We hire out lifting gear to glazing crews, who now turn heavy panes by hand on the crane's rope. We want a two-pad battery vacuum glass lifter that hangs from a crane and tilts and turns the glass under power.

1. Volume: 60 a year.
2. Payload: sheets up to 200 kg, with powered tilt through 90 degrees between upright and flat, and endless powered rotation.
3. Grip: at least twice the weight of a centred sheet at every tilt and rotation, on clean dry glass (friction 0.5).
4. If one pad loses its vacuum, the other should hold the sheet until it is set down.
5. If power fails, the grip stays on and a warning sounds for at least 3 minutes.
6. Speed: full tilt within 35 s and a full turn within 45 s, also with the sheet gripped 100 mm off centre.
7. Panes as small as 900 x 350 mm.
8. An upright sheet hangs within 5 degrees of plumb at any weight up to 200 kg.
9. It hangs on our 1 t swivel hooks, which are 22 mm thick with a 40 mm bowl.
10. Own mass at most 150 kg. With the pads level, at most 1.85 m wide and 1.35 m high without the crane's hook.
11. One operator works it by hand-held radio. No single slip or fault may release the glass.
12. 24 V supply, charged in place. One charge lasts ten full lifts in an 8-hour shift.
13. Used outdoors, in rain and dust.

The maker should be an ordinary lifting-equipment builder: machining, plate and sheet work, welding and assembly in house, with outside suppliers for castings, mouldings, printed parts, gears, heat treatment, coatings, electronics and drives.

## Design

**What the sheet asks for**

Upright, only friction holds the sheet, and twice 1,962 N at friction 0.5 needs 7.85 kN of pull. About 27 degrees from upright the sheet slides and pulls off at once, which takes 2.24 times its weight in suction, or 8.79 kN for a twofold grip. I size the pads on that tilt. I let the alarm work at -65 kPa, so the pads need 0.135 m² together, or 293 mm of sealed diameter each. I choose 310 mm pads. Notches in the seal's inner ring let the pump reach the lip, at 307 mm: 2 x 0.074 m² x 65 kPa = 9.62 kN, which is a grip of 2.19 times the sheet at that tilt and 2.45 times upright. An alarm at -55 kPa would leave 1.85. A 310 mm pad also fits a 350 mm pane.

Both pads ride on one 60 x 60 x 4 beam, at stations 247, 441 and 670 mm from the middle. The inner pair spans 804 mm and takes the short pane. With 981 N on each outer pad, the beam sees 569 Nm at the edge of its mounting plate. Over 14.5 cm³ that is 39 MPa. At each station the coned dog of a hand knob enters a hole in the beam. When the beam stands upright the dog carries half the sheet: 981 N over 23.8 mm², or 41 MPa. Each pad floats 10 mm on two springs, so both meet the glass.

**Where it hangs**

The glass lies 235 mm ahead of the tilt axis. I estimate the bare lifter at 125 kg, with its centre 39 mm behind that axis. With 200 kg of glass the common centre moves to (200 x 235 - 125 x 39)/325 = 130 mm ahead. One fixed hook point set for the empty lifter would let it lean about 15 degrees. A powered carriage would add a drive at the top of the mast. I use a 15 mm lifting plate with four holes, at -38, 6, 86 and 130 mm, for 0, 25, 110 and 200 kg. Midway between holes the centre is 40 mm off, over a drop of nearly 580 mm, which is just under 4 degrees.

The two forward holes, with the metal round them, reach over the sweep of the beam. A taller mast would clear it but costs headroom, so only these two holes rise, on a horn that passes about 5 mm above the beam's end.

The mast is two posts of the beam's tube, joined by a cross tube. Sealed at both ends, each post holds 26.9 cm² x 62.3 cm = 1.7 L and serves as a vacuum reserve. Separate tanks would add weight and room.

**Standing it up and laying it down**

The upright sheet pulls 1,962 N x 0.235 m = 461 Nm about the hinge, and about 510 Nm with the moving parts. A gearbox on the hinge would turn at 0.43 rpm, some 7,000:1 below a 3,000 rpm motor. A screw jack does it in one unit. It hangs on trunnions in front of the posts, leaning toward the operator, and works a crank on the head.

A 24 V, 300 W motor gives 0.95 Nm. Through 25:1 at 60% and a 5 mm lead at 35%, that is 6.3 kN. The lever is 181 mm upright, rises to 205 and falls to 129 at flat, so the jack gives at least 800 Nm; I rate it at 780. The stroke of 286 mm at 10 mm/s takes 29 s. The Tr24 x 5 screw locks itself, so no brake is needed. Limit switches end the travel, with hard stops beyond them. Hinge and crank turn on 16 mm pins of 42CrMo4 in bronze bushes.

**Turning without end**

Endless rotation rules out plain hoses. I could put pump and batteries on the beam, but then 11 kg of batteries would turn with the glass. Instead only vacuum crosses the joint, through a two-passage rotary union on the spindle's nose.

A sheet gripped 100 mm off centre needs 196 Nm. A 300:1 helical-worm box alone would turn at 10 rpm, too fast for placing glass, and its bearings would carry the sheet. A spur pair of 17 and 103 teeth, module 3, brings the total to 1,818:1 and leaves the spindle's centre free for air. That gives 1.65 rpm and 0.95 x 1,818 x 0.38 = 656 Nm, which I rate at 600. The tooth force is then 600/0.1545 = 3.9 kN. The teeth are induction hardened.

The spindle runs in two opposed 32008 taper roller bearings, 43 mm apart between centres. The sheet's 1,962 N acts 200 mm ahead of the nearer one and loads it with about 11 kN, against a static rating of some 70 kN.

**Air, current and what crosses the hinge**

One diaphragm pump feeds two circuits, one for each pad. Each has its own check valve, reserve, valve, filter and gauge. The pump restarts at -70 kPa, 5 kPa deeper than the alarm, and stops at -78. The valves grip without current. Release takes two switches in series: power to the coils comes through a contact of the green button or the radio receiver, and the return through the processor. The green button alone would let one slip vent the pads, so it releases only while the control panel's upper right key, 128 mm above it, is held down too. The processor must first have seen that key up, so a stuck key doesn't count. The stop button cuts both drives and leaves pump and alarms live. The two motor drivers' leads share a pin-out, and if they were swapped in service, a command to tilt would turn the glass. Coding pins in the motor leads' plugs, and in the signal leads' plugs at both the driver and the controller, let each fit only in its own place.

Two 12 V, 18 Ah batteries sit in two steel cabinets, one on each side of the mast, and are charged through a socket in the rear wall. Cables leave through glands in the floors. Only two hoses and the rotation motor's cable cross the hinge, in loops below the cabinets.

**How 60 a year are made**

At this volume plate parts are laser-cut S355 and long parts are sawn tube, welded into mast, head and beam. Hinge holes are reamed in line after welding, because the welds pull. Cabinets are folded 1.5 mm sheet. Only the pad seal earns a mould. The control panel's case is printed in nylon. Motors, jack, gearbox, bearings, valves and most electric parts are bought; the controller and driver boards are made to my design.

Assembly starts with the welded and coated frames. Spindle, gear and beam go into the hub as one unit, then union and gearmotor. The carriers slide on from the beam's ends. The head is pinned to the mast, the jack is hung and pinned, and the cabinets follow with hoses and cables. In service, batteries, valves and fuses are reached through the doors. A plug in each post's floor drains it.

**Check against the brief**

The holding device and the powered carriage called for below aren't in the model that follows; both hold up its release.

- Payload, tilt of 90 degrees, endless rotation: the drives meet it by calculation, with 780 Nm against about 510 for the tilt and 600 against 196 for the rotation. The beam's 39 MPa is far below S355's yield of 355. The lifting plate's horn, the spindle, the hinge pins and the welds have to be worked out before release; a proof load must confirm it all.
- Grip of twice a centred sheet at every tilt: met by calculation at the alarm's -65 kPa. It is 2.45 upright and, at the worst tilt, 9.62/(2.24 x 1.962) = 2.19. At -60 kPa it would be 2.02, which a switch 1 kPa off would undo. The pump's restart at -70 kPa runs it longer; how deep it can hold has to be tested. Gripped 100 mm off centre along the beam, the busier pad falls to 1.9 at the worst tilt at the outer stations, and to 1.6 at the inner ones.
- One pad lost: **missed**. The other pad alone pulls 2.45 times the sheet flat and 1.23 times upright, but the sheet's centre is 670 mm away. That is 1,315 Nm, and one pad resists only a few hundred, so the sheet turns or peels off. Two chambers in each pad would balance the load but leave at most 1.09 at the worst tilt, less the area under the dividing wall. Larger pads would not fit the 350 mm pane. The alarm warns of a slow leak; nobody may stand under the glass. A holding device on the beam, such as straps round the sheet, must carry all 200 kg when a pad fails. Its strength and its removal at the frame have to be worked out, and it slows each lift.
- Power failure: valves keep the grip, and a capacitor should run the sounder for about 5 minutes. To be tested, with the leakage.
- Speed: met, 29 s and 36 s at full speed, with torque to spare at 100 mm off centre: turning takes 196 of 600 Nm, and tilting at most 1,962 x 0.255 + 49 = 550 of 780. The tilt slows over its last 5 degrees; at half speed that adds less than 2 s.
- Pane 900 x 350 mm: met, 804 x 310 over the pads.
- Plumb within 5 degrees: met in the matching hole, just under 4 with the estimated centre of mass. Missed for a heavy sheet taken up flat in the first hole: once upright it leans up to 15 degrees until it is set down and the hole is changed. The hook point must become a powered carriage with 130 + 38 = 168 mm of travel under load; its weight and height have to be worked out.
- Hook: met. The shackle's 17 mm bar fits the 40 mm bowl, and the 22 mm hook fits the bow, 49 mm wide inside.
- Mass: estimated at 125 kg against 150, to be weighed. The carriage and the holding device must share the 25 kg left.
- Size: met with the lifting plate, 1,650 mm wide, and 1,211 mm high with the shackle in the upper holes. The carriage may add 139 mm of height at most, still to be checked.
- Radio control: provided. No release by a single slip or fault: **missed**. Release takes two keys, by radio and at the panel, but a burst hose or a torn seal empties one pad, and the other can't hold the sheet. The holding device must catch that too.
- 24 V and charging in place: met. Ten lifts with two tilts and half a turn each take 4.2 Ah, controls 6.4 Ah and vented valves up to 3.4 Ah. That is 14 of 18 Ah and leaves 4 Ah for the pump, or 1.6 hours at 2.5 A. That one charge lasts the shift isn't shown: 18 Ah is the 20-hour rating of a new, warm battery. What cold, age and the faster drain leave has to be worked out, then tested.
- Rain and dust: gaskets, glands and vents are fitted; to be tested.

design.py (build123d, millimetres) builds the pieces and their assembly, and ends with product, the parts list, where each made piece names the folder of its shop programs. Its other words: bodies: what moves as one, the first standing still; joins: how the copies of a body hold; joints: a tree, each at 0 in the pose drawn; after: joints that move first; holds_by: the pair that keeps a setting, or hand, or load; stops: copies that meet at the end of a range; loops: pins that close a linkage; couples: gears, screws, belts and cables; springs: their two ends; cables: drawn only; order: each copy with the way it comes from, and how far; show: about six seconds of the product at work; stands: false if it is held, hung or bolted down; mounted: what a wall, door or bench holds; comes_out: pulls right out; bends: pressed aside as the other moves; carries: the load of its use; yearly: how many are made in a year; spec: the ratings, loads, sizes and flows of such a product; drives: what moves each axis; tools: tool points with their payload; unit: two parts of one bought reducer or screw. Part 1 of 4:

FILE: design.py
"""Battery vacuum glass lifter for 200 kg: two pads, endless powered rotation, powered tilt of 90 degrees."""
import math

from build123d import *


# x runs along the beam and y toward the glass. Heights count from the hub, where the tilt and rotation axes cross.
RIGHT, LEFT, BACK, FRONT, UP, DOWN = (1, 0, 0), (-1, 0, 0), (0, 1, 0), (0, -1, 0), (0, 0, 1), (0, 0, -1)
SIDES = (-1, 1)
CUT = Mode.SUBTRACT
G18, G14, M16, M22, M40 = (9.73, 0.907), (13.16, 1.337), (16, 1.5), (22, 1), (40, 1.5)  # ISO 228 and ISO 261: diameter, pitch
M4, M5, M6, M8, M20 = (4, 0.7), (5, 0.8), (6, 1), (8, 1.25), (20, 2.5)
# Lock washers under the screws that clamp only a thin wall: bore, diameter and height when pressed flat
PUMP_WASHER, TUBE_WASHER, PAD_WASHER = (4.1, 7, 1.2), (5.1, 8.8, 1.6), (8.7, 16.6, 2)  # DIN 7980 4 and 5; a DIN 25201 wedge-locking pair

# Mast. Each post is sealed and is the vacuum reserve of one circuit
TUBE, TUBE_WALL, TUBE_R = 60, 4, 8
POST_X, POST_FOOT, POST_TOP, CAP_T = 100, 47, 670, 4
POST_IN, POST_OUT = POST_X - TUBE / 2, POST_X + TUBE / 2
PORT_Z, PORT_HOLE, BOSS_D, BOSS_L = 180, 12, 26, 14
CROSS_W, CROSS_H, CROSS_WALL, CROSS_R, CROSS_Z, VENT_D = 50, 70, 5, 10, 631, 5
DRAIN_Y = 18  # a plug in each post's floor lets the water out; the bore is waxed after coating
STUD_COLLAR_D, STUD_COLLAR_H, COLLAR_HOLE = 10, 3.5, 11  # weld collar of an ISO 13918 PD M8 stud, and the room left for it
RD_COLLAR_D, RD_COLLAR_H, RD_SHANK_D, RD_SHANK_L = 9, 2.5, 6.2, 4  # ISO 13918 RD M8, whose thread begins inside the thin trunnion foot
# Four hook positions: an upright sheet hangs plumb from them with 0, 25, 110 and 200 kg of glass; flat sheets take the first
LIFT_T, LIFT_Z, LIFT_HOLE, LIFT_EDGE = 15, 695, 22, 30
HORN_RISE, HORN_THROAT = 72, 95  # the last two stand on a horn that reaches over the sweep of the beam; the carriers pass behind its throat
LIFT_HOLES = [(-38, 0), (6, 0), (86, HORN_RISE), (130, HORN_RISE)]
SHACKLE_PIN, SHACKLE_BAR, SHACKLE_JAW, BOW_R, BOW_RISE = 20, 17, 38, 33, 48
SHACKLE_Y, SHACKLE_Z = LIFT_HOLES[0][0], LIFT_Z + (LIFT_HOLE - SHACKLE_PIN) / 2
TIE_W, TIE_H, TIE_T, TIE_Z = 230, 78, 8, 591
PLATE = 10  # cheeks, lugs, cranks, ears, head plate
CHEEK_W, CHEEK_TOP = 56, 142
SWITCH_Z, SWITCH_W, SWITCH_SCREWS = 30, 18, (58, 82)
SIDE_T, SPACER_D, SPACER_L, SIDE_STUDS = 4, 18, 8, (241, 289, 517, 565)
SIDE_X = POST_OUT + SPACER_L
HANDLE_D, HANDLE_WALL, HANDLE_Y, HANDLE_Z, TIE_ROD_L = 20, 5, -368, 230, 312

# Pins and flanged bushes of hinge, crank and trunnions
PIN, PIN_PLAY, PIN_HEAD_D, PIN_HEAD_T, PIN_TAIL = 16, 0.12, 24, 5, 3  # the play allows for the plating and for the pressed bush closing in
CLIP_D, CLIP_GROOVE, END_PLAY = 12, 1.35, 0.6  # DIN 6799 size 12
LOCK_PIN_D, LOCK_PIN_L, CRANK_PIN_TURN = 5, 40, -20  # an ISO 8752 pin through cheek or crank keeps each pin from turning and from walking out
SPRING_PIN_PRESS = 0.04  # spring pins are drawn as fitted, with the slot closed
BUSH_D, BUSH_PRESS, BUSH_FLANGE_D, BUSH_FLANGE_T, BUSH_GAP = 20, 0.06, 26, 2.3, 3
HINGE_GRIP = TUBE + 2 * PLATE
LUG_X = (POST_IN + BUSH_GAP, POST_OUT - BUSH_GAP - PLATE)
CAM_X, CAM_T, CAM_R = 146, 4, 28  # limit cams

# Tilt jack: its z runs up the guard tube, its -y along the motor
TRUNNION_Y, TRUNNION_Z, JACK_LEAN, JACK_SHUT = -80, 304, 50, 161
CRANK_Y = TRUNNION_Y + JACK_SHUT * math.sin(math.radians(JACK_LEAN))
CRANK_Z = TRUNNION_Z - JACK_SHUT * math.cos(math.radians(JACK_LEAN))
STROKE = math.hypot(CRANK_Z - TRUNNION_Y, CRANK_Y + TRUNNION_Z) - JACK_SHUT
OVERRUN, SHUT_OVERRUN = 5, 1.5  # from the limit switches to the jack's hard stops; shut, it stops before an upright beam meets the lifting plate
FOOT_T, FOOT_STUDS = 8, [(x, z) for x in (83, 112) for z in (-66, 66)]
JACK_WORM_X, JACK_FACE, JACK_HALF, JACK_SCREW_D, JACK_LEAD, JACK_RATIO = -32, -70, 48, 24, 5, 25
GUARD_D, GUARD_WALL, GUARD_L, GUARD_SCREW_Z, GUARD_CAP_T = 42.4, 2, 400, 10, 3
EYE_W, EYE_R, EYE_L, EYE_THREAD = 24, 20, 50, 26
CRANK_X = EYE_W / 2 + BUSH_GAP
CRANK_GRIP = 2 * (CRANK_X + PLATE)

# Both motors: IEC 71 B5 flange
MOTOR_FLANGE, MOTOR_FLANGE_T, MOTOR_SPIGOT, MOTOR_PCD, MOTOR_SHAFT, MOTOR_D, MOTOR_L = 160, 10, 110, 130, 14, 106, 155
BELL_T, BRUSH_Z = 12, -130

# Head and rotation drive
HEAD_Y, HEAD_HALF, HEAD_FOOT, HEAD_CHAMFER, HEAD_TOP = 40, 96, -270, 34, 155
HUB_D, HUB_BACK, HUB_L, NIPPLE_Z = 96, 54, 76, 42
BEARING_BORE, BEARING_D, BEARING_W, BEARING_Z = 40, 68, 19, (9, 52)  # ISO 355 32008 X, from the hub's back
SEAT_BORE, SEAL_BORE, SEAL_W = BEARING_D - 0.04, 50, 7  # the cups sit in P7
SHOULDER_BORE, SHOULDER_Z = 61, (BEARING_Z[0] + BEARING_W, BEARING_Z[1])  # both cups bear on one solid rib in the hub
MODULE, GEAR_TEETH, PINION_TEETH, BACKLASH = 3, 103, 17, 0.15
GEAR_T, GEAR_BORE, PINION_W, PINION_NECK, PINION_SHOULDER, PINION_L = 20, 60, 24, 36, 46, 152
PINION_Z = -MODULE * (GEAR_TEETH + PINION_TEETH) / 2
OUTPUT_D, KEY_W, KEY_H, KEY_L, KEY_DEPTH, KEY_Z = 25, 8, 7, 63, 4, 100  # DIN 6885 A 8 x 7
BOX_W, BOX_CENTRES, BOX_PCD, BOX_SPIGOT, BOX_RATIO = 104, 63, 95, 80, 100
BOX_Y, BOX_EARS = HEAD_Y - PLATE, [(-82, 0), (0, 82), (82, 0)]
BOX_DOWELS, BOX_DOWEL_L, SPIGOT_PLAY = [(-58, 0), (58, 0)], 18, 0.04  # spigot and dowels (H7/m6) fix the centre distance of the spur pair
SPIGOT_DEPTH, PINION_HOLE = 3.5, 62  # the spigot sits in a shallow recess, so the flange's countersinks have metal all round
CLIP_X, CLIP_T, MOTOR_CABLE = 70, 1.5, 8
STAGE_X, STAGE_L, STAGE_DROP, STAGE_RATIO = 94, 88, 30, 3
WORM_Y, WORM_Z = BOX_Y - BOX_W / 2, PINION_Z - BOX_CENTRES
HUB_Z = MOTOR_FLANGE / 2 + STAGE_DROP - WORM_Z  # above the lowest point, the rim of the motor flange
COVER_T, COVER_Y, COVER_HALF, COVER_TOP = 2, 82, 106, -121  # its flanges end 3 from the tooth tips, too close for a finger
COVER_SCREW_OUT = 13
COVER_SCREW = (HEAD_HALF - HEAD_CHAMFER / 2, HEAD_FOOT + HEAD_CHAMFER / 2)

# Spindle and rotary union: z runs from the beam toward the operator, x points down
SPINDLE_Y, SPINDLE_L, FLANGE_D, FLANGE_T, PILOT_D, PILOT_L = 100, 199, 120, 24, 42, 6
THREAD_FROM, THREAD_TO, TAB_W, TAB_DEPTH, NOSE_D = 116, 129, 6, 2.5, 35
MB_ROOT_D, MB_TIP_D, MB_T, MB_TABS, MB_DISH = 50, 62, 1.25, 13, 25  # DIN 5406 MB8, whose outer tabs come bent toward the nut
FLANGE_PCD, FLANGE_BOLTS, FLANGE_DOWELS, DOWEL_D, DOWEL_L = 100, (26, 154, 206, 334), (0, 180), 8, 50  # ISO 8752 spring dowels in drilled holes
PASSAGE_D, PASSAGE_R, PASSAGE_ANGLES, OUTLET_Z, BRANCH_D, PLUG_DEPTH = 6.8, 10.5, (120, 300), 11, 6.5, 8
GEAR_Y, UNION_Y = SPINDLE_Y - FLANGE_T, HUB_BACK - HUB_L
PINION_Y = GEAR_Y + (PINION_W - GEAR_T) / 2
UNION_D, UNION_L, UNION_FLANGE_D, UNION_FLANGE_T, UNION_PCD, UNION_PORTS = 74, 76, 94, 8, 84, (315, 45)
# Each circuit has two rings of its own; the gap between the pairs is vented, so a worn ring shows as a leak in one circuit
RING_Z, RING_GROOVE_D, RING_GROOVE_W, CHANNEL_Z, CHANNEL_D, CHANNEL_W = (20, 40, 50, 70), 40, 4, (30, 60), 48, 10
UNION_BORE, UNION_VENT_D = 35.2, 3
WASHER_D, WASHER_T, END_THREAD, COUNTERSINK = 41, 6, 18, 18

# Beam, carriers and pads
BEAM_Y, BEAM_HALF, BEAM_HOLE, BEAM_HOLES, END_SCREW_X, STRAP_X = 140, 732, 12, (247, 441), 722, 337
PAD_X, PAD_D, GLASS_Y, FLOAT = 670, 310, 235, 10
SLEEVE, SLEEVE_L, BEAM_PLATE_L, STOP_HOLE, STOP_HEAD = 70, 78.8, 180, 6.6, 10
# The knob's dog point enters a hole under the beam and carries the glass when the beam stands upright; its shoulder clamps
KNOB_THREAD, DOUBLER_D, DOUBLER_T, DOG_D, DOG_HOLE, STATIONS = 8, 16, 5, 5.5, 6, (*BEAM_HOLES, PAD_X)
DOG_L, DOG_CONE, DOG_TIP, DOG_MOUTH = 3.5, 2.5, 1.5, 7  # cone and countersink draw the carrier in from 2.7 to either side
MARK_D, MARK_DEPTH = 3, 0.5  # a spot on top of the beam at the collar's inner face marks each station
SLEEVE_PLAY = (SLEEVE - 2 * TUBE_WALL - TUBE) / 2
COLLAR, COLLAR_WALL, COLLAR_R, COLLAR_L, WINDOW_H, WINDOW_R, KNOB_SLOT = 90, 5, 8, 102, 61.2, 5, 20
PAD_Y, PAD_PLATE_D, PAD_PLATE_T, PAD_RIM_T, PAD_LAND_D, PAD_PORT = 207, 284, 18, 10, 210, (71, -44)
SEAL_SQUEEZE, FACING_T, SCREEN_T = 0.7, 3, 4
# Notches in the seal's inner ring let the pump reach the lip: 2 x 0.074 m2 at -65 kPa pull 9.62 kN, 2.19 times what the sheet takes at the worst tilt
NOTCHES, NOTCH_W, NOTCH_DEPTH = 6, 4, 7
BRACKET_W, BRACKET_H, BRACKET_T, BRACKET_LIP = 114, 192, 4, 22
BRACKET_Y = PAD_Y - BRACKET_T
WINDOW_Z = BRACKET_Y - BEAM_Y - FLOAT / 2
PAD_SCREWS, PAD_THREAD = [(x, y) for x in (-34, 0, 34) for y in (-84, 84)], 12.5
SPRING_X, SPRING_D, SPRING_WIRE, SPRING_COILS, SPRING_FREE, SEAT_D, SEAT_DEPTH = 18, 14, 1.6, 6, 35.5, 15, 1.5
SPRING_L = BRACKET_Y - BEAM_Y - TUBE / 2 - TUBE_WALL + SEAT_DEPTH

# Cabinets: in their own frame x runs to the back and z outward from the mast
SHEET, CAB_DEEP, CAB_HIGH, CAB_WALL, CAB_Y, CAB_Z = 1.5, 300, 400, 130, -197, 413
CAB_X, CAB_FRONT, CAB_REAR, CAB_FLOOR = SIDE_X + SIDE_T, CAB_Y - CAB_DEEP / 2, CAB_Y + CAB_DEEP / 2, CAB_Z - CAB_HIGH / 2
RIM_W, FOAM_T, DOOR_OUT, DOOR_LIP, DOOR_INSET, LOCK_Y = 15, 6, 161, 27, 2.5, -82
RIM_FRONT, STRIP_Y, DOOR_PIN_END, BREATHER_Z = 21, 16.5, 3, 585  # the door seals behind its knuckles
KNUCKLE_D, KNUCKLE_L, KNUCKLE_Z, DOOR_AXIS, DOOR_PIN, DOOR_PIN_HOLE = 14, 48, 111, 149, 5, 5.3
DOOR_X, DOOR_HIGH, KNUCKLE_Y = CAB_X + DOOR_OUT, CAB_HIGH - 2 * DOOR_INSET, CAB_FRONT + SHEET + KNUCKLE_D / 2
KNUCKLE_FOOT, DOOR_PIN_L, OPENING_SHIFT = DOOR_AXIS - KNUCKLE_D / 2 - CAB_WALL, DOOR_HIGH + 2 * DOOR_PIN_END, (RIM_FRONT - RIM_W) / 2
GAUGE_GASKET, GASKET_FITTED = 1, 0.85  # flat rubber is drawn down to this share of its thickness
FACE_X, GAUGE_Z, GAUGE_PCD, BUTTON_Z, STOP_Y, STOP_Z = 208, (495, 397), 75, 397, -250, 502
PANEL_W, PANEL_H, PANEL_T, PANEL_WALL, PANEL_Z, PANEL_GASKET = 86, 126, 20, 3, 489, 2
PANEL_SCREWS = [(x, y) for x in (-34, 34) for y in (-54, 54)]
DISPLAY_X, PANEL_WINDOWS, PANEL_KEYS = -21, ((-16, 28), (8, 12), (23, 12)), [(-21, 39), (-21, -39), (9, 36)]
BOARD_T, CONTROL_W, CONTROL_H, CONTROL_TOP = 1.6, 74, 92, 8
CONTROL_HOLES = [(x, y) for x in (-32, 32) for y in (-41, 41)]
CONTROL_PLUGS = {"supply": (24, 33), **{name: (24, 24 - 8 * k) for k, name in enumerate(("tilt driver", "rotation driver", "valve", "button", "limits", "tilt switch", "vacuum switch"))},
                 "left cabinet": (22, -32), "pad switch": (21, -41), "sounder": (10, -41)}
GLANDS = {-1: {"pump line": (170, -328), "control": (170, -303), "gauge line": (195, -328), "reserve": (195, -303), "link": (220, -328), "minus": (220, -303), "sensors": (220, -278),
               "pump": (170, -278)},
          1: {"tilt motor": (170, -328), "pump": (170, -303), "pump line": (195, -328), "gauge line": (195, -303), "control": (220, -328), "reserve": (220, -303),
              "sensors": (220, -278), "link": (245, -328), "minus": (245, -303), "limits": (245, -278), "rotation motor": (186, -77)}}
GLAND_L, BULKHEAD = 22, (210, -64)  # what crosses the hinge leaves at the back of the floor, inside the arc that the rotation motor sweeps
SOUNDER_AT, REAR_X, ISOLATOR_Z, CHARGE_Z, AERIAL_Z = (183, -275), 216, 450, 520, 514  # in the right floor and in the rear walls

# Equipment on the back plates, each as (y, z)
BACK_T, BACK_W, BACK_H, SHELF_W, SHELF_L = 4, 258, 364, 150, 78
BACK_X = CAB_X + SHEET + SPACER_L + BACK_T
CAB_STUDS = [(CAB_Y + OPENING_SHIFT + y, CAB_Z + z) for y in (-116, 116) for z in (-165, 165)]
BATTERY_L, BATTERY_W, BATTERY_H, BATTERY_Y, BATTERY_POST = 181, 77, 167, -177, 75
BATTERY_Z = CAB_Z - BACK_H / 2 + BACK_T
STRAP_W, STRAP_T, STRAP_Z, STRAP_PITCH, PILLAR_L, LINER_T, LINER_Y = 25, 4, 330, 194, 80, 2, 70  # the pillars stop the battery's ends, and let it in even with their corners toward it; the thumb screws stand clear above it
BATTERY_X = BACK_X + PILLAR_L / 2
PLUG_AT, PLUG_L, PLUG_W, PLUG_H, PLUG_SCREWS = (-305, 448), 40, 35, 16, [(0, -9.5), (0, 9.5)]  # only this half of the battery's connector is screwed down
PLUG_TERMINALS, LEAD_TERMINALS = ([(x, y) for y in (-8, 8)] for x in (13, -40))
BLOCK_L, BLOCK_W, BLOCK_AT, BLOCK_BARB, BLOCK_SEAT, ORIFICE_D, GALLERY_D, PORT_DEPTH = 100, 30, (-178, 450), 31, 7, 5, 6, 9
BLOCK_SCREWS, VALVE_SCREWS, VALVE_T, VALVE_THREAD = [(-44, 10), (44, -10)], [(-14, -10), (14, 10)], 22, 10
PUMP_AT, PUMP_FEET, MOUNT_D, MOUNT_L = (-225, 530), [(x, y) for x in (-55, 55) for y in (-42, 42)], 15, 12
DRIVER_W, DRIVER_H, DRIVER_AT, STANDOFF_L = 76, 110, [(-262, 532), (-182, 532)], 10
DRIVER_HOLES = [(x, y) for x in (-33, 33) for y in (-50, 50)]
DRIVER_PLUGS = {"plus": (-29, 9.8), "minus": (-29, 17), "motor": (0, -48), "signal": (0, 49)}
# Electric units: place; length, width and height of the case between two fixing feet; terminals
FUSE_WAYS = {"rotation": -13.5, "tilt": -4.5, "pump": 4.5, "charge": 13.5}
UNITS = {"Contactor": ((-112, 562), 36, 30, 50, [(-12, 0), (12, 0), (0, -9), (0, 9)]), "Fuse box": ((-104, 526), 32, 36, 22, [(x, y) for y in FUSE_WAYS.values() for x in (11, -11)]),
         "Fuse holder": ((-104, 496), 44, 18, 24, [(-16, 0), (16, 0)]), "Control fuse": ((-104, 477), 32, 14, 20, [(-10, 0), (10, 0)]),
         "Pump relay": ((-104, 477), 32, 14, 30, [(x, 0) for x in (-11, 0, 11)]), "Receiver": ((-108, 536), 44, 54, 30, [(-16, 0), (10, 0)]),
         "Minus bar": ((-296, 360), 32, 20, 16, [(-10, 0), (0, 0), (10, 0)]), "Terminal strip": ((-296, 360), 32, 28, 16, [(x, y) for y in (-9, 0, 9) for x in (-10, 0, 10)])}
UNITS_ON = {-1: ("Fuse holder", "Terminal strip", "Receiver", "Pump relay"), 1: ("Fuse holder", "Minus bar", "Contactor", "Fuse box", "Control fuse")}
UNIT_FOOT = 3


def polar(r, angle):
    return r * math.cos(math.radians(angle)), r * math.sin(math.radians(angle))


def circle_of(pcd, count, start=0):
    return [polar(pcd / 2, start + 360 * k / count) for k in range(count)]


def in_cabinet(side, y, z):
    """A place on a cabinet's back, in the cabinet's own frame: the left one is the right one turned over."""
    return y - CAB_Y, side * (z - CAB_Z)


def pattern(side, centre, spots):
    return [(centre[0] + x, centre[1] + side * y) for x, y in spots]


def unit_screws(side):
    return [(y + end * (length / 2 + 6), z) for (y, z), length, *_ in map(UNITS.get, UNITS_ON[side]) for end in SIDES]


STRAP_SCREWS = [(BATTERY_Y + end * STRAP_PITCH / 2, STRAP_Z) for end in SIDES]
BATTERY_BUFFERS = [(BATTERY_Y + end * 40, BATTERY_Z + BATTERY_H + MOUNT_D / 2) for end in SIDES]
STANDOFFS = [spot for centre in DRIVER_AT for spot in pattern(1, centre, DRIVER_HOLES)]


# ---------------------------------------------------------------- features that many pieces share

def turned(profile, plane=Plane.XY, mode=Mode.ADD):
    """Revolves a list of (radius, height) about the plane's normal."""
    with BuildSketch(Plane(plane.origin, plane.x_dir, -plane.y_dir)) as section:
        with BuildLine():
            Polyline(profile, close=True)
        make_face()
    revolve(section.sketch, Axis(plane.origin, plane.z_dir), mode=mode)


def disc(d, z0, z1, spots=((0, 0),), plane=Plane.XY, mode=Mode.ADD):
    with BuildSketch(plane.offset(z0)) as section:
        with Locations(*spots):
            Circle(d / 2)
    extrude(section.sketch, z1 - z0, dir=plane.z_dir, mode=mode)


def slab(w, h, z0, z1, r=0, spots=((0, 0),), plane=Plane.XY, mode=Mode.ADD):
    with BuildSketch(plane.offset(z0)) as section:
        with Locations(*spots):
            RectangleRounded(w, h, r) if r else Rectangle(w, h)
    extrude(section.sketch, z1 - z0, dir=plane.z_dir, mode=mode)


def hexagon(flats, z0, z1, spots=((0, 0),), plane=Plane.XY, mode=Mode.ADD):
    with BuildSketch(plane.offset(z0)) as section:
        with Locations(*spots):
            RegularPolygon(flats / 2, 6, major_radius=False)
    extrude(section.sketch, z1 - z0, dir=plane.z_dir, mode=mode)


def drilled(mouth, along, d, depth, thread=0, thread_depth=0):
    """A blind hole with the drill's point, and its thread at the major diameter."""
    tapped = [(thread / 2, -1), (thread / 2, thread_depth), (d / 2, thread_depth)] if thread else [(d / 2, -1)]
    turned([(0, -1), *tapped, (d / 2, depth), (0, depth + 0.3 * d)], Plane(mouth, z_dir=along), CUT)


def cross_holes(centre, angle, reach):
    """A lock pin's hole, drilled from both sides toward the centre, half way through a plate."""
    return [((centre[0] + x, centre[1] + y, PLATE / 2), (-x / reach, -y / reach, 0), LOCK_PIN_D, reach) for x, y in circle_of(2 * reach, 2, angle)]


def box_tube(w, h, wall, r, z0, z1):
    slab(w, h, z0, z1, r)
    slab(w - 2 * wall, h - 2 * wall, z0, z1, r - wall, mode=CUT)


def flange(a, b, t, high, past=0.0):
    """Folds a sheet's edge a-b (metal on its left) up at an inner radius of t; the flange runs on by past at both ends."""
    along = Vector(*b) - Vector(*a)
    plane = Plane((*b, 0), (along.Y, -along.X, 0), -along)
    with BuildSketch(plane) as bend:
        with Locations((0, 2 * t)):
            Circle(2 * t)
            Circle(t, mode=CUT)
        Rectangle(2 * t, 2 * t, align=Align.MIN, mode=Mode.INTERSECT)
    extrude(bend.sketch, along.length, dir=plane.z_dir)
    slab(t, high - 2 * t, -past, along.length + past, spots=[(1.5 * t, t + high / 2)], plane=plane)


def tray(w, h, high):
    """A sheet with four flanges; those at top and bottom lap over the ends of the other two, and the corners are welded shut."""
    x, y = w / 2 - 2 * SHEET, h / 2 - 2 * SHEET
    slab(2 * x, 2 * y, 0, SHEET)
    for s in SIDES:
        flange((s * x, -s * y), (s * x, s * y), SHEET, high, SHEET - 0.3)
        flange((s * x, s * y), (-s * x, s * y), SHEET, high, 2 * SHEET)


def lug(corners, eye, r, bore):
    """A plate whose outline runs anticlockwise through corners, then on tangents round a bored eye."""
    def touch(corner, hand):
        dx, dy = corner[0] - eye[0], corner[1] - eye[1]
        return Vector(*eye) + Vector(*polar(r, math.degrees(math.atan2(dy, dx) + hand * math.acos(r / math.hypot(dx, dy)))))
    first, last = touch(corners[0], -1), touch(corners[-1], 1)
    with BuildSketch() as outline:
        with BuildLine():
            Polyline(first, *corners, last)
            TangentArc(last, first, tangent=last - Vector(*corners[-1]))
        make_face()
        with Locations(eye):
            Circle(bore / 2, mode=CUT)
    extrude(outline.sketch, PLATE, dir=UP)


def spur_teeth(teeth, width):
    """An involute wheel, pressure angle 20 degrees, with a tooth on +x."""
    pitch = MODULE * teeth / 2
    base, tip, root = pitch * math.cos(math.radians(20)), pitch + MODULE, pitch - 1.25 * MODULE
    involute = lambda r: math.tan(math.acos(base / r)) - math.acos(base / r)
    half = lambda r: math.degrees((math.pi * MODULE / 2 - BACKLASH) / (2 * pitch) + involute(pitch) - involute(max(r, base)))
    low = max(base, root)
    radii = [low + (tip - low) * share for share in (0, 0.15, 0.4, 0.7, 1)]
    with BuildSketch() as wheel:
        with BuildLine():
            for k in range(teeth):
                middle, step = 360 * k / teeth, 360 / teeth
                for s in SIDES:
                    Spline([polar(r, middle + s * half(r)) for r in radii])
                    if low > root:
                        Line(polar(root, middle + s * half(low)), polar(low, middle + s * half(low)))
                ThreePointArc(polar(tip, middle - half(tip)), polar(tip, middle), polar(tip, middle + half(tip)))
                ThreePointArc(polar(root, middle + half(low)), polar(root, middle + step / 2), polar(root, middle + step - half(low)))
        make_face()
    extrude(wheel.sketch, width, dir=UP)


ALONG_X, ALONG_Y = Plane.YZ, Plane.ZX  # sketch planes whose normals are x and y


# ---------------------------------------------------------------- mast

def make_post():
    with BuildPart() as post:
        box_tube(TUBE, TUBE, TUBE_WALL, TUBE_R, POST_FOOT, POST_TOP)
        disc(PORT_HOLE, 0, TUBE, [(0, PORT_Z)], ALONG_X, CUT)
    return post.part


def make_post_cap():
    with BuildPart() as cap:
        slab(TUBE - TUBE_WALL, TUBE - TUBE_WALL, 0, CAP_T, TUBE_R - TUBE_WALL / 2)
    return cap.part


def make_drain_cap():
    with BuildPart() as cap:
        add(make_post_cap())
        disc(G18[0], 0, CAP_T, [(0, DRAIN_Y)], mode=CUT)
    return cap.part


BOSS_OUTSIDE = [(BOSS_D / 2 - 1, BOSS_L), (BOSS_D / 2, BOSS_L - 1), (BOSS_D / 2, 0)]


def make_port_boss():
    with BuildPart() as boss:
        turned([*BOSS_OUTSIDE, (G14[0] / 2, 0), (G14[0] / 2, BOSS_L)])
    return boss.part


def make_cross_tube():
    with BuildPart() as tube:
        box_tube(CROSS_W, CROSS_H, CROSS_WALL, CROSS_R, -POST_IN, POST_IN)
        disc(VENT_D, -CROSS_H, 0, plane=ALONG_Y, mode=CUT)  # weld vent
    return tube.part


def make_lifting_plate():
    front, horn, back = LIFT_HOLES[0][0] - LIFT_EDGE, LIFT_HOLES[2][0] - LIFT_EDGE, LIFT_HOLES[3][0] + LIFT_EDGE
    seat, under, top = CROSS_Z + CROSS_H / 2 - LIFT_Z, HORN_RISE - LIFT_EDGE + 1, HORN_RISE + LIFT_EDGE
    with BuildPart() as plate:
        with BuildSketch() as outline:
            Polygon((front, LIFT_EDGE), (front, -25), (-45, -58), (45, -58), (HORN_THROAT, under), (back, under), (back, top), (horn, top), (horn, LIFT_EDGE), align=None)
            fillet(outline.vertices().filter_by_position(Axis.Y, 0, top), LIFT_EDGE - 2)
        extrude(amount=LIFT_T)
        slab(CROSS_W + 0.4, 60, 0, LIFT_T, 5, [(0, seat - 30)], mode=CUT)  # saddle over the cross tube
        disc(LIFT_HOLE, 0, LIFT_T, LIFT_HOLES, mode=CUT)
    return plate.part


def make_tie_plate():
    with BuildPart() as plate:
        slab(TIE_W, TIE_H, 0, TIE_T, 5)
    return plate.part


def make_inner_cheek():
    with BuildPart() as cheek:
        lug([(CHEEK_W / 2, CHEEK_TOP), (-CHEEK_W / 2, CHEEK_TOP)], (0, 0), CHEEK_W / 2, PIN)
    return cheek.part


CHEEK_HOLES = cross_holes((0, 0), 0, CHEEK_W / 2)


def make_outer_cheek():
    with BuildPart() as cheek:
        add(make_inner_cheek())
        disc(4, 0, PLATE, [(0, z) for z in SWITCH_SCREWS], mode=CUT)
        for hole in CHEEK_HOLES:
            drilled(*hole)
    return cheek.part


def make_cable_tab():
    with BuildPart() as tab:
        slab(38, 22, 0, CAP_T, 2, [(-19, -11)])
        disc(7, 0, CAP_T, [(-15, -12)], mode=CUT)
    return tab.part


FOOT_RELIEFS = [((x, y, 0), UP, COLLAR_HOLE, STUD_COLLAR_H + 0.5) for x, y in FOOT_STUDS]


def make_trunnion_blank():
    with BuildPart() as blank:
        slab(56, 158, 0, FOOT_T, 10, [(POST_X - 4, 0)])
        disc(150, 0, FOOT_T, [(POST_X + 76, 0)], mode=CUT)  # waist
        disc(9, 0, FOOT_T, FOOT_STUDS, mode=CUT)
    return blank.part


def make_trunnion_foot():
    with BuildPart() as foot:
        add(make_trunnion_blank())
        for hole in FOOT_RELIEFS:
            drilled(*hole)
    return foot.part


def make_trunnion_ear():
    reach = -TUBE / 2 - FOOT_T - TRUNNION_Y
    with BuildPart() as ear:
        lug([(reach - 6, -48), (reach, -48), (reach, 48), (reach - 6, 48)], (0, 0), 24, BUSH_D)
    return ear.part


def make_side_plate():
    front, back, half, ear = CAB_FRONT - 3, TUBE / 2, CAB_HIGH / 2, HANDLE_Z - CAB_FLOOR
    with BuildPart() as plate:
        with BuildSketch() as outline:
            Polygon((HANDLE_Y - ear, -half), (back, -half), (back, half), (front, half), (front, 4 * ear - half), (HANDLE_Y - ear, 2 * ear - half), align=None)
            fillet(outline.vertices(), 12)
        extrude(amount=SIDE_T)
        disc(260, 0, SIDE_T, [(CAB_Y, 0)], mode=CUT)
        disc(9, 0, SIDE_T, [(HANDLE_Y, HANDLE_Z - CAB_Z), *[(0, z - CAB_Z) for z in SIDE_STUDS]], mode=CUT)
    return plate.part


SPACER_OUTSIDE, SPACER_BORE = [(SPACER_D / 2 - 0.5, SPACER_L), (SPACER_D / 2, SPACER_L - 0.5), (SPACER_D / 2, 0)], STUD_COLLAR_D + 0.5


def make_spacer():
    with BuildPart() as spacer:
        turned([*SPACER_OUTSIDE, (SPACER_BORE / 2, 0), (SPACER_BORE / 2, SPACER_L)])
    return spacer.part


def make_handle():
    return make_ring(HANDLE_D - 2 * HANDLE_WALL, HANDLE_D, 2 * SIDE_X)


# ---------------------------------------------------------------- tilt joint

def pin_outside(grip):
    """From the tip to the back of the head."""
    r, tip = (PIN - PIN_PLAY) / 2, grip + END_PLAY + CLIP_GROOVE + PIN_TAIL
    return [(r - 1, tip), (r, tip - 1), (r, 0), (PIN_HEAD_D / 2, 0), (PIN_HEAD_D / 2, -PIN_HEAD_T)]


PIN_CROSS_HOLE = ((PIN / 2, 0, PLATE / 2), LEFT, LOCK_PIN_D, PIN + 1)


def clevis_pin(grip):
    outside, groove = pin_outside(grip), grip + END_PLAY
    with BuildPart() as pin:
        turned([(0, outside[0][1]), *outside, (0, -PIN_HEAD_T)])
        turned([(CLIP_D / 2, groove), (PIN, groove), (PIN, groove + CLIP_GROOVE), (CLIP_D / 2, groove + CLIP_GROOVE)], mode=CUT)
        drilled(*PIN_CROSS_HOLE)
    return pin.part


def make_hinge_pin():
    return clevis_pin(HINGE_GRIP)


def make_crank_pin():
    return clevis_pin(CRANK_GRIP)


BUSH_R = (BUSH_D + BUSH_PRESS) / 2
BUSH_OUTSIDE = [(BUSH_R - 0.4, PLATE), (BUSH_R, PLATE - 1), (BUSH_R, 0), (BUSH_FLANGE_D / 2, 0), (BUSH_FLANGE_D / 2, -BUSH_FLANGE_T)]
BUSH_INSIDE = [(PIN / 2 + 0.5, PLATE), (PIN / 2, PLATE - 0.5), (PIN / 2, -BUSH_FLANGE_T)]


def make_bush():
    with BuildPart() as bush:
        turned(BUSH_OUTSIDE + BUSH_INSIDE[::-1])
    return bush.part


EYE_HOLE = ((EYE_L, 0, EYE_W / 2), LEFT, 14.5, EYE_THREAD + 5, M16[0], EYE_THREAD)


def make_rod_eye():
    with BuildPart() as eye:
        disc(2 * EYE_R, 0, EYE_W)
        slab(EYE_L, 2 * EYE_R, 0, EYE_W, spots=[(EYE_L / 2, 0)])
        disc(BUSH_D, 0, EYE_W, mode=CUT)
        drilled(*EYE_HOLE)
    return eye.part


def make_guard_tube():
    with BuildPart() as tube:
        add(make_ring(GUARD_D - 2 * GUARD_WALL, GUARD_D, GUARD_L))
        disc(5.5, -GUARD_D, GUARD_D, [(GUARD_SCREW_Z, 0)], ALONG_Y, CUT)
    return tube.part


def make_guard_cap():
    with BuildPart() as cap:
        disc(GUARD_D - 1, 0, GUARD_CAP_T)
    return cap.part


# ---------------------------------------------------------------- head

COVER_HOLES = [((s * COVER_SCREW[0], COVER_SCREW[1], PLATE / 2), (*polar(1, 90 + s * 45), 0), 4.2, 16, 5, 12) for s in SIDES]
EAR_HOLES, DOWEL_HOLES = ([(x, PINION_Z + z) for x, z in spots] for spots in (BOX_EARS, BOX_DOWELS))


def make_head_plate():
    edge = [(HEAD_HALF - HEAD_CHAMFER, HEAD_FOOT), (HEAD_HALF, HEAD_FOOT + HEAD_CHAMFER), (HEAD_HALF, -40), (POST_OUT + 5, -40), (CAM_X + 8, -16),
            (CAM_X + 8, 16), (POST_OUT + 5, 40), (HEAD_HALF, 40), (POST_IN, 66), (POST_IN, HEAD_TOP)]
    with BuildPart() as plate:
        with BuildSketch() as outline:
            Polygon(*edge, *[(-x, y) for x, y in reversed(edge)], align=None)
            fillet(outline.vertices(), 6)
        extrude(amount=PLATE)
        disc(HUB_D + 0.4, 0, PLATE, mode=CUT)
        disc(PINION_HOLE, 0, PLATE, [(0, PINION_Z)], mode=CUT)
        disc(10, 0, PLATE, EAR_HOLES, mode=CUT)
        disc(DOWEL_D, 0, PLATE, DOWEL_HOLES, mode=CUT)
        for hole in COVER_HOLES:
            drilled(*hole)
    return plate.part


def make_hinge_lug():
    with BuildPart() as plate:
        lug([(HEAD_Y, -32), (HEAD_Y, 32)], (0, 0), 26, BUSH_D)
    return plate.part


CRANK_R = 22
CRANK_HOLES = cross_holes((CRANK_Y, CRANK_Z), CRANK_PIN_TURN, CRANK_R)


def make_crank():
    foot = math.sqrt((HUB_D / 2) ** 2 - CRANK_X ** 2)  # it stands on the hub, and takes the load's moment from there
    with BuildPart() as plate:
        lug([(0, 110), (0, foot), (HEAD_Y, foot), (HEAD_Y, HEAD_TOP + 5)], (CRANK_Y, CRANK_Z), CRANK_R, PIN)
        for hole in CRANK_HOLES:
            drilled(*hole)
    return plate.part


def make_limit_cam():
    # The switch above it sees metal over the last 5 degrees at each end, where the tilt slows down
    with BuildPart() as cam:
        with BuildSketch():
            Circle(CAM_R)
            Polygon((0, 0), polar(2 * CAM_R, 95), polar(2 * CAM_R, 175), align=None, mode=CUT)
            Circle(CAM_R - 7)
            Rectangle(HEAD_Y, 20, align=(Align.MIN, Align.CENTER))
            Circle(PIN_HEAD_D / 2 + 1.5, mode=CUT)
        extrude(amount=CAM_T)
    return cam.part


HUB_HOLES = [((x, y, HUB_L), DOWN, 4.2, 14, 5, 10) for x, y in circle_of(UNION_PCD, 4)] + [((-HUB_D / 2, 0, NIPPLE_Z), RIGHT, 5, 20, 6, 8)]


def make_hub():
    r, seat, rib, (back, front) = HUB_D / 2, SEAT_BORE / 2, SHOULDER_BORE / 2, SHOULDER_Z
    with BuildPart() as hub:
        turned([(r - 1, 0), (r, 1), (r, HUB_L - 1), (r - 1, HUB_L), (seat + 0.5, HUB_L), (seat, HUB_L - 1),
                (seat, front), (rib, front), (rib, back), (seat, back), (seat, 1), (seat + 0.5, 0)])
        for hole in HUB_HOLES:
            drilled(*hole)
    return hub.part


def make_gearbox_flange():
    with BuildPart() as plate:
        with BuildSketch():
            RectangleRounded(146, 146, 16, rotation=45)
            with Locations((0, -100)):
                Rectangle(100, 60, mode=CUT)
        extrude(amount=PLATE)
        disc(PINION_HOLE, 0, PLATE, mode=CUT)
        disc(BOX_SPIGOT, 0, SPIGOT_DEPTH, mode=CUT)
        disc(DOWEL_D, 0, PLATE, BOX_DOWELS, mode=CUT)
        disc(11, 0, PLATE, BOX_EARS, mode=CUT)
        with Locations(*[(x, y, PLATE) for x, y in circle_of(BOX_PCD, 4, 45)]):
            CounterSinkHole(4.5, COUNTERSINK / 2, counter_sink_angle=90)
    return plate.part


def make_pinion_guard():
    x, foot = COVER_HALF - COVER_T, HEAD_FOOT - 2 + COVER_T
    slant = COVER_SCREW[0] - COVER_SCREW[1] - COVER_T * math.sqrt(2)  # the slanted flanges lie on the head plate's corners
    right = [(slant + foot, foot), (x, x - slant), (x, COVER_TOP)]
    corners = [(-x, y) for x, y in reversed(right)] + right
    with BuildPart() as guard:
        with BuildSketch():
            Polygon(*corners, align=None)
        extrude(amount=COVER_T)
        for a, b in zip(corners, corners[1:]):
            relief = (Vector(*b) - Vector(*a)).normalized()
            flange(tuple(Vector(*a) + relief)[:2], tuple(Vector(*b) - relief)[:2], COVER_T, COVER_Y - HEAD_Y + 3)
        for (x, y, _), along, *_ in COVER_HOLES:
            disc(5.5, -5, 1, plane=Plane((x, y, COVER_Y - HEAD_Y - PLATE / 2), z_dir=along), mode=CUT)
    return guard.part


# ---------------------------------------------------------------- rotation joint

SPINDLE_SHOULDER = SPINDLE_Y - HUB_BACK + BEARING_Z[0]
SPINDLE_FRONT = [(NOSE_D / 2 - 1, SPINDLE_L), (NOSE_D / 2 - 0.05, SPINDLE_L - 3), (NOSE_D / 2 - 0.05, THREAD_TO), (BEARING_BORE / 2 - 1.2, THREAD_TO), (BEARING_BORE / 2, THREAD_TO - 1.2),
                 (BEARING_BORE / 2, SPINDLE_SHOULDER), (SEAL_BORE / 2 - 0.5, SPINDLE_SHOULDER), (SEAL_BORE / 2, SPINDLE_SHOULDER - 1.5), (SEAL_BORE / 2, FLANGE_T + GEAR_T),
                 (GEAR_BORE / 2 - 1, FLANGE_T + GEAR_T), (GEAR_BORE / 2 - 0.02, FLANGE_T + GEAR_T - 1), (GEAR_BORE / 2 - 0.02, FLANGE_T), (FLANGE_D / 2 - 1, FLANGE_T), (FLANGE_D / 2, FLANGE_T - 1)]
SPINDLE_BACK = [(PILOT_D / 2 - 1, -PILOT_L), (PILOT_D / 2, 1 - PILOT_L), (PILOT_D / 2, 0), (FLANGE_D / 2 - 1, 0), (FLANGE_D / 2, 1)]
THREAD_RELIEF = (37.6, THREAD_FROM - 4, THREAD_FROM)
BOLT_SPOTS, DOWEL_SPOTS = ([polar(FLANGE_PCD / 2, angle) for angle in angles] for angles in (FLANGE_BOLTS, FLANGE_DOWELS))


def end_hole(z):
    return (0, 0, z), DOWN, 6.8, END_THREAD + 4, 8, END_THREAD


def radial(d, angle, z):
    """Mouth and direction of a hole drilled toward the axis."""
    return (*polar(d / 2, angle), z), (*polar(-1, angle), 0)


# Each circuit: a cross hole under its ring channel, a long passage drilled and plugged from both ends, and a port in the flange's rim
PASSAGE_SPOTS, PASSAGE_MEET = [polar(PASSAGE_R, angle) for angle in PASSAGE_ANGLES], 109
SPINDLE_HOLES = [hole for angle, channel in zip(PASSAGE_ANGLES, CHANNEL_Z) for hole in (
    ((*polar(PASSAGE_R, angle), -PILOT_L), UP, 8.5, PILOT_L + PASSAGE_MEET, 10, 12.5),
    ((*polar(PASSAGE_R, angle), SPINDLE_L), DOWN, PASSAGE_D, SPINDLE_L - PASSAGE_MEET + 1, 8, PLUG_DEPTH + 2),
    (*radial(FLANGE_D, angle, OUTLET_Z), 8.8, PORT_DEPTH + 3, G18[0], PORT_DEPTH),
    (*radial(FLANGE_D, angle, OUTLET_Z), BRANCH_D, FLANGE_D / 2 - PASSAGE_R),
    (*radial(NOSE_D, angle, SPINDLE_Y - UNION_Y + channel), BRANCH_D, NOSE_D / 2 - PASSAGE_R))] + [end_hole(SPINDLE_L)]


def keyway(w, length, z, floor):
    with BuildSketch(ALONG_X.offset(floor)) as slot:
        with Locations((0, z)):
            SlotOverall(length, w, rotation=90)
    extrude(slot.sketch, 10, mode=CUT)


TAB_SLOT = (TAB_W, 22, THREAD_TO - 5, BEARING_BORE / 2 - TAB_DEPTH)


def make_spindle():
    d, z0, z1 = THREAD_RELIEF
    with BuildPart() as spindle:
        turned([(0, SPINDLE_L), *SPINDLE_FRONT, *SPINDLE_BACK[::-1], (0, -PILOT_L)])
        turned([(d / 2, z0), (d, z0), (d, z1), (d / 2, z1)], mode=CUT)
        keyway(*TAB_SLOT)
        disc(11, 0, FLANGE_T, BOLT_SPOTS, mode=CUT)
        disc(DOWEL_D, 0, FLANGE_T, DOWEL_SPOTS, mode=CUT)
        for hole in SPINDLE_HOLES:
            drilled(*hole)
    return spindle.part


GEAR_BOSS, GEAR_RIM, GEAR_WEB = 128, 256, 5  # the web is thinned from behind and stays closed, so that no finger gets through it
GEAR_CLAMP, GEAR_CLAMPS = 6.6, circle_of(272, 6)  # hold the blank on mill and hobber


def make_gear():
    with BuildPart() as gear:
        spur_teeth(GEAR_TEETH, GEAR_T)
        disc(GEAR_BORE, 0, GEAR_T, mode=CUT)
        turned([(GEAR_BOSS / 2, 0), (GEAR_RIM / 2, 0), (GEAR_RIM / 2, GEAR_T - GEAR_WEB), (GEAR_BOSS / 2, GEAR_T - GEAR_WEB)], mode=CUT)
        disc(GEAR_CLAMP, 0, GEAR_T, GEAR_CLAMPS, mode=CUT)
        disc(10, 0, GEAR_T, BOLT_SPOTS, mode=CUT)
        disc(DOWEL_D, 0, GEAR_T, DOWEL_SPOTS, mode=CUT)
    return gear.part


PINION_SHAFT = [(OUTPUT_D / 2 - 1, PINION_L), (OUTPUT_D / 2 - 0.01, PINION_L - 1), (OUTPUT_D / 2 - 0.01, PINION_SHOULDER), (PINION_NECK / 2, PINION_SHOULDER), (PINION_NECK / 2, PINION_W)]
KEY_SLOT = (KEY_W, KEY_L, KEY_Z, OUTPUT_D / 2 - KEY_DEPTH)


def make_pinion():
    with BuildPart() as pinion:
        spur_teeth(PINION_TEETH, PINION_W)
        turned([(0, PINION_L), *PINION_SHAFT, (0, PINION_W)])
        keyway(*KEY_SLOT)
        drilled(*end_hole(PINION_L))
    return pinion.part


UNION_PILOT, UNION_RECESS = 4.5, (MB_TIP_D + 2, 12)  # the pilot's land stands 3 deep in the hub's bore, past both lead-ins; the tab washer turns in the recess
UNION_FRONT = [(UNION_D / 2 - 3, UNION_L), (UNION_D / 2, UNION_L - 3), (UNION_D / 2, UNION_FLANGE_T), (UNION_FLANGE_D / 2 - 1, UNION_FLANGE_T), (UNION_FLANGE_D / 2, UNION_FLANGE_T - 1)]
UNION_BACK = [(SEAT_BORE / 2 - 0.5, -UNION_PILOT), (SEAT_BORE / 2 - 0.02, 0.5 - UNION_PILOT), (SEAT_BORE / 2 - 0.02, 0), (UNION_FLANGE_D / 2, 0)]
UNION_INSIDE = [(UNION_RECESS[0] / 2, -UNION_PILOT), (UNION_RECESS[0] / 2, UNION_RECESS[1]), (UNION_BORE / 2 + 1, UNION_RECESS[1]), (UNION_BORE / 2, UNION_RECESS[1] + 2), (UNION_BORE / 2, UNION_L)]
UNION_GROOVES = [(d, z - w / 2, z + w / 2) for d, w, places in ((RING_GROOVE_D, RING_GROOVE_W, RING_Z), (CHANNEL_D, CHANNEL_W, CHANNEL_Z)) for z in places]
UNION_HOLES = [(*radial(UNION_D, angle, z), 11.8, 15, G14[0], 10) for angle, z in zip(UNION_PORTS, CHANNEL_Z)] + [
    (*radial(UNION_D, 0, sum(CHANNEL_Z) / 2), UNION_VENT_D, (UNION_D - UNION_BORE) / 2 + 1)]


def make_union_housing():
    with BuildPart() as housing:
        turned([*UNION_FRONT, *UNION_BACK[::-1], *UNION_INSIDE])
        for groove in UNION_GROOVES:
            disc(*groove, mode=CUT)
        disc(5.5, 0, UNION_FLANGE_T, circle_of(UNION_PCD, 4), mode=CUT)
        for hole in UNION_HOLES:
            drilled(*hole)
    return housing.part


WASHER_OUTSIDE = [(WASHER_D / 2 - 1, WASHER_T), (WASHER_D / 2, WASHER_T - 1), (WASHER_D / 2, 0)]


def make_end_washer():
    with BuildPart() as washer:
        turned([(0, WASHER_T), *WASHER_OUTSIDE, (0, 0)])
        with Locations((0, 0, WASHER_T)):
            CounterSinkHole(4.5, COUNTERSINK / 2, counter_sink_angle=90)
    return washer.part


# ---------------------------------------------------------------- beam and pads

DOG_MOUTHS = [(-SLEEVE_PLAY, -TUBE / 2, s * x) for s in SIDES for x in STATIONS]
STATION_MARKS = [((0, TUBE / 2, s * (x - COLLAR / 2)), FRONT, MARK_D, MARK_DEPTH) for s in SIDES for x in STATIONS]


def make_beam():
    with BuildPart() as beam:
        box_tube(TUBE, TUBE, TUBE_WALL, TUBE_R, -BEAM_HALF, BEAM_HALF)
        disc(BEAM_HOLE, -TUBE, TUBE, [(0, s * x) for s in SIDES for x in BEAM_HOLES], ALONG_X, CUT)
        with Locations(*[Plane(mouth, z_dir=FRONT) for mouth in DOG_MOUTHS]):
            CounterSinkHole(DOG_HOLE / 2, DOG_MOUTH / 2, TUBE_WALL + 1, 90)
        for mark in STATION_MARKS:
            drilled(*mark)
        disc(STOP_HOLE, -TUBE, 0, [(0, s * END_SCREW_X) for s in SIDES], ALONG_X, CUT)
    return beam.part


def make_beam_plate():
    with BuildPart() as plate:
        slab(126, BEAM_PLATE_L, 0, PLATE, 40)
        disc(PILOT_D + 0.3, 0, PLATE, mode=CUT)
        disc(11, 0, PLATE, BOLT_SPOTS, mode=CUT)
        disc(DOWEL_D, 0, PLATE, DOWEL_SPOTS, mode=CUT)
    return plate.part


def make_sleeve():
    with BuildPart() as sleeve:
        box_tube(SLEEVE, SLEEVE, TUBE_WALL, TUBE_R, -SLEEVE_L / 2, SLEEVE_L / 2)
        disc(KNOB_THREAD, -SLEEVE, 0, plane=ALONG_Y, mode=CUT)
        disc(SEAT_D, SLEEVE / 2 - SEAT_DEPTH, SLEEVE, [(0, s * SPRING_X) for s in SIDES], ALONG_X, CUT)
    return sleeve.part


def make_doubler():
    with BuildPart() as doubler:
        disc(DOUBLER_D, 0, DOUBLER_T)  # lengthens the knob's thread in the sleeve
        disc(KNOB_THREAD, 0, DOUBLER_T, mode=CUT)
    return doubler.part


def make_collar():
    with BuildPart() as collar:
        box_tube(COLLAR, COLLAR, COLLAR_WALL, COLLAR_R, 0, COLLAR_L)
        slab(WINDOW_H, TUBE + FLOAT, -COLLAR, COLLAR, WINDOW_R, [(0, WINDOW_Z)], ALONG_X, CUT)  # its ends stop the float on the beam
        with BuildSketch(ALONG_Y):
            with Locations((WINDOW_Z + SLEEVE_PLAY, 0)):
                SlotCenterToCenter(FLOAT, KNOB_SLOT)
        extrude(amount=-COLLAR, mode=CUT)
    return collar.part


def make_pad_bracket():
    x, y = BRACKET_W / 2 - 2 * BRACKET_T, BRACKET_H / 2
    with BuildPart() as bracket:
        slab(2 * x, 2 * y, 0, BRACKET_T)
        for s in SIDES:
            flange((s * x, -s * y), (s * x, s * y), BRACKET_T, BRACKET_LIP)
        disc(9, 0, BRACKET_T, PAD_SCREWS, mode=CUT)
    return bracket.part


PAD_FACE = [(PAD_LAND_D / 2, PAD_PLATE_T), (PAD_LAND_D / 2 + 8, PAD_RIM_T), (PAD_PLATE_D / 2 - 1, PAD_RIM_T), (PAD_PLATE_D / 2, PAD_RIM_T - 1)]
PAD_BACK = [(PAD_PLATE_D / 2 - 1, 0), (PAD_PLATE_D / 2, 1)]
PAD_HOLES = [((x, y, 0), UP, 6.8, PAD_THREAD + 2, 8, PAD_THREAD) for x, y in PAD_SCREWS] + [((*PAD_PORT, 0), UP, 11.8, PAD_PLATE_T + 1, G14[0], 15)]

def make_pad_plate():
    with BuildPart() as plate:
        turned([(0, PAD_PLATE_T), *PAD_FACE, *PAD_BACK[::-1], (0, 0)])
        for hole in PAD_HOLES:
            drilled(*hole)
    return plate.part


def make_pad_facing():
    # The glass is drawn onto it and hangs by its friction; one slot leads from the port to the seal
    with BuildPart() as facing:
        with BuildSketch():
            Circle(PAD_LAND_D / 2 - 1)
            with PolarLocations(PAD_LAND_D / 2, 6, math.degrees(math.atan2(PAD_PORT[1], PAD_PORT[0]))):
                SlotOverall(150, 16, mode=CUT)
        extrude(amount=FACING_T)
    return facing.part


def seal_section():
    """The outside from the bead on the plate's back to the lip's tip; the inside from there past the safety ring and round the plate's rim."""
    rim, lip, high = PAD_PLATE_D / 2, PAD_D / 2, GLASS_Y - PAD_Y
    outside = [(rim - 5, -1.5), (rim - 4, -2.5), (rim + 1, -2.5), (rim + 2.5, -1), (rim + 3, PAD_RIM_T + 1.5), (lip, high - 1)]
    inside = [(lip - 0.5, high), (lip - 1.5, high), (rim + 0.5, PAD_RIM_T + 3), (rim - 4.5, PAD_RIM_T + 3), (rim - 5, high - 3), (rim - 7.5, high - 3),
              (rim - 8, PAD_RIM_T), (rim - SEAL_SQUEEZE, PAD_RIM_T), (rim - SEAL_SQUEEZE, 0), (rim - 5, 0)]
    return outside, inside


def seal_notches(mode):
    ring, top = PAD_PLATE_D / 2 - 6, GLASS_Y - PAD_Y - 3
    with BuildSketch(Plane.XY.offset(top - NOTCH_DEPTH)) as notches:
        with PolarLocations(ring, NOTCHES):
            Rectangle(8, NOTCH_W)
    extrude(notches.sketch, NOTCH_DEPTH + 1, dir=UP, mode=mode)


def make_pad_seal():
    outside, inside = seal_section()
    with BuildPart() as seal:
        turned(outside + inside)
        seal_notches(CUT)
    return seal.part


# ---------------------------------------------------------------- cabinets

def cabinet(side):
    wall, across = (-CAB_DEEP / 2, SHEET - CAB_DEEP / 2), FACE_X - CAB_X
    on_face = lambda z, spots=((0, 0),): [(side * (z + up - CAB_Z), across + side * right) for right, up in spots]
    floor = sorted((-side * CAB_HIGH / 2, -side * (CAB_HIGH / 2 - SHEET)))
    rear, on_rear = (CAB_DEEP / 2 - SHEET, CAB_DEEP / 2), lambda x, z: (side * (z - CAB_Z), x - CAB_X)
    with BuildPart() as box:
        tray(CAB_DEEP, CAB_HIGH, CAB_WALL)
        tab = DOOR_AXIS + 4 - CAB_WALL
        slab(KNUCKLE_L, tab, *wall, 0, [(s * KNUCKLE_Z, CAB_WALL + tab / 2) for s in SIDES], ALONG_X)  # hinge leaves
        disc(COLLAR_HOLE, 0, SHEET, [in_cabinet(side, *stud) for stud in CAB_STUDS], mode=CUT)
        disc(M16[0] + 0.4, *floor, [(x - CAB_X, y - CAB_Y) for x, y in [*GLANDS[side].values(), BULKHEAD]], ALONG_Y, CUT)
        disc(M16[0] + 0.4, *rear, on_face(BREATHER_Z), ALONG_X, CUT)  # vents the battery
        if side < 0:
            disc(M16[0] + 0.4, *rear, [on_rear(EXHAUST_X, EXHAUST_Z), on_rear(REAR_X, AERIAL_Z)], ALONG_X, CUT)  # the pump's exhaust and the aerial
            for z in GAUGE_Z:  # EN 837 63 mm panel gauges
                disc(64, *wall, on_face(z), ALONG_X, CUT)
                disc(3.4, *wall, on_face(z, circle_of(GAUGE_PCD, 3, 90)), ALONG_X, CUT)
        else:
            slab(CONTROL_H, CONTROL_W - 2, *wall, 4, on_face(PANEL_Z), ALONG_X, CUT)  # way to the controller's plugs
            disc(4.5, *wall, on_face(PANEL_Z, PANEL_SCREWS), ALONG_X, CUT)
            disc(22.4, *wall, on_face(BUTTON_Z), ALONG_X, CUT)  # IEC 60947-5-1 22 mm button
            disc(22.4, *rear, [on_rear(REAR_X, z) for z in (ISOLATOR_Z, CHARGE_Z)], ALONG_X, CUT)  # isolator and charging socket
            disc(22.4, *floor, [(SOUNDER_AT[0] - CAB_X, SOUNDER_AT[1] - CAB_Y)], ALONG_Y, CUT)  # sounder
    return box.part


def make_left_cabinet():
    return cabinet(-1)


def make_right_cabinet():
    return cabinet(1)


def door_frame(t):
    with BuildPart() as frame:
        slab(CAB_DEEP - 2 * SHEET - 0.2, CAB_HIGH - 2 * SHEET - 0.2, 0, t, 1)
        slab(CAB_DEEP - RIM_FRONT - RIM_W, CAB_HIGH - 2 * RIM_W, 0, t, 3, [(OPENING_SHIFT, 0)], mode=CUT)
    return frame.part


def make_cabinet_rim():
    return door_frame(SHEET)


def make_door_gasket():
    with BuildPart() as gasket:
        add(door_frame(FOAM_T))
        slab(2 * KNUCKLE_FOOT + 1, KNUCKLE_L + 1, 0, FOAM_T, spots=[(SHEET - CAB_DEEP / 2, s * KNUCKLE_Z) for s in SIDES], mode=CUT)
    return gasket.part


def make_knuckle_foot():
    with BuildPart() as foot:
        slab(KNUCKLE_FOOT, KNUCKLE_FOOT, 0, KNUCKLE_L)  # carries the knuckle on rim and wall
    return foot.part


def make_door_strip():
    with BuildPart() as strip:
        with BuildSketch() as outline:
            Rectangle(DOOR_LIP - SHEET, DOOR_HIGH - 2 * SHEET - 0.4, align=(Align.MIN, Align.CENTER))
            chamfer(outline.vertices().group_by(Axis.X)[0], SHEET)
        extrude(amount=SHEET)
    return strip.part


def make_knuckle():
    return make_ring(DOOR_PIN_HOLE, KNUCKLE_D, KNUCKLE_L)


def make_left_door():
    front = DOOR_INSET - CAB_DEEP / 2
    with BuildPart() as door:
        tray(-2 * front, DOOR_HIGH, DOOR_LIP)
        slab(8, KNUCKLE_L + 1.4, 0, DOOR_LIP, spots=[(front, s * KNUCKLE_Z) for s in SIDES], mode=CUT)
        disc(DOOR_PIN_HOLE, -CAB_HIGH, CAB_HIGH, [(DOOR_OUT - DOOR_AXIS, KNUCKLE_Y - CAB_Y)], ALONG_Y, CUT)
        disc(M16[0] + 0.4, 0, SHEET, [(LOCK_Y - CAB_Y, 0)], mode=CUT)  # cam lock
    return door.part


def make_right_door():
    with BuildPart() as door:
        add(make_left_door())
        disc(22.4, 0, SHEET, [(STOP_Y - CAB_Y, CAB_Z - STOP_Z)], mode=CUT)  # IEC 60947-5-1 22 mm button
    return door.part


DOOR_PIN_GROOVE = (4, 1.75, 2.5)  # DIN 6799 size 4, outside each end flange of the door


def make_door_pin():
    d, near, far = DOOR_PIN_GROOVE
    with BuildPart() as pin:
        disc(DOOR_PIN, -DOOR_PIN_L, 0)
        for z0, z1 in ((-near, -far), (near - DOOR_PIN_L, far - DOOR_PIN_L)):
            turned([(d / 2, z0), (d, z0), (d, z1), (d / 2, z1)], mode=CUT)
    return pin.part


def back_plate_threads(side):
    """The M4 holes of a back plate."""
    spots = pattern(side, PLUG_AT, [(y, x) for x, y in PLUG_SCREWS]) + BATTERY_BUFFERS + pattern(side, BLOCK_AT, BLOCK_SCREWS) + unit_screws(side) + (pattern(side, PUMP_AT, PUMP_FEET) if side < 0 else [])
    return [in_cabinet(side, *spot) for spot in spots]
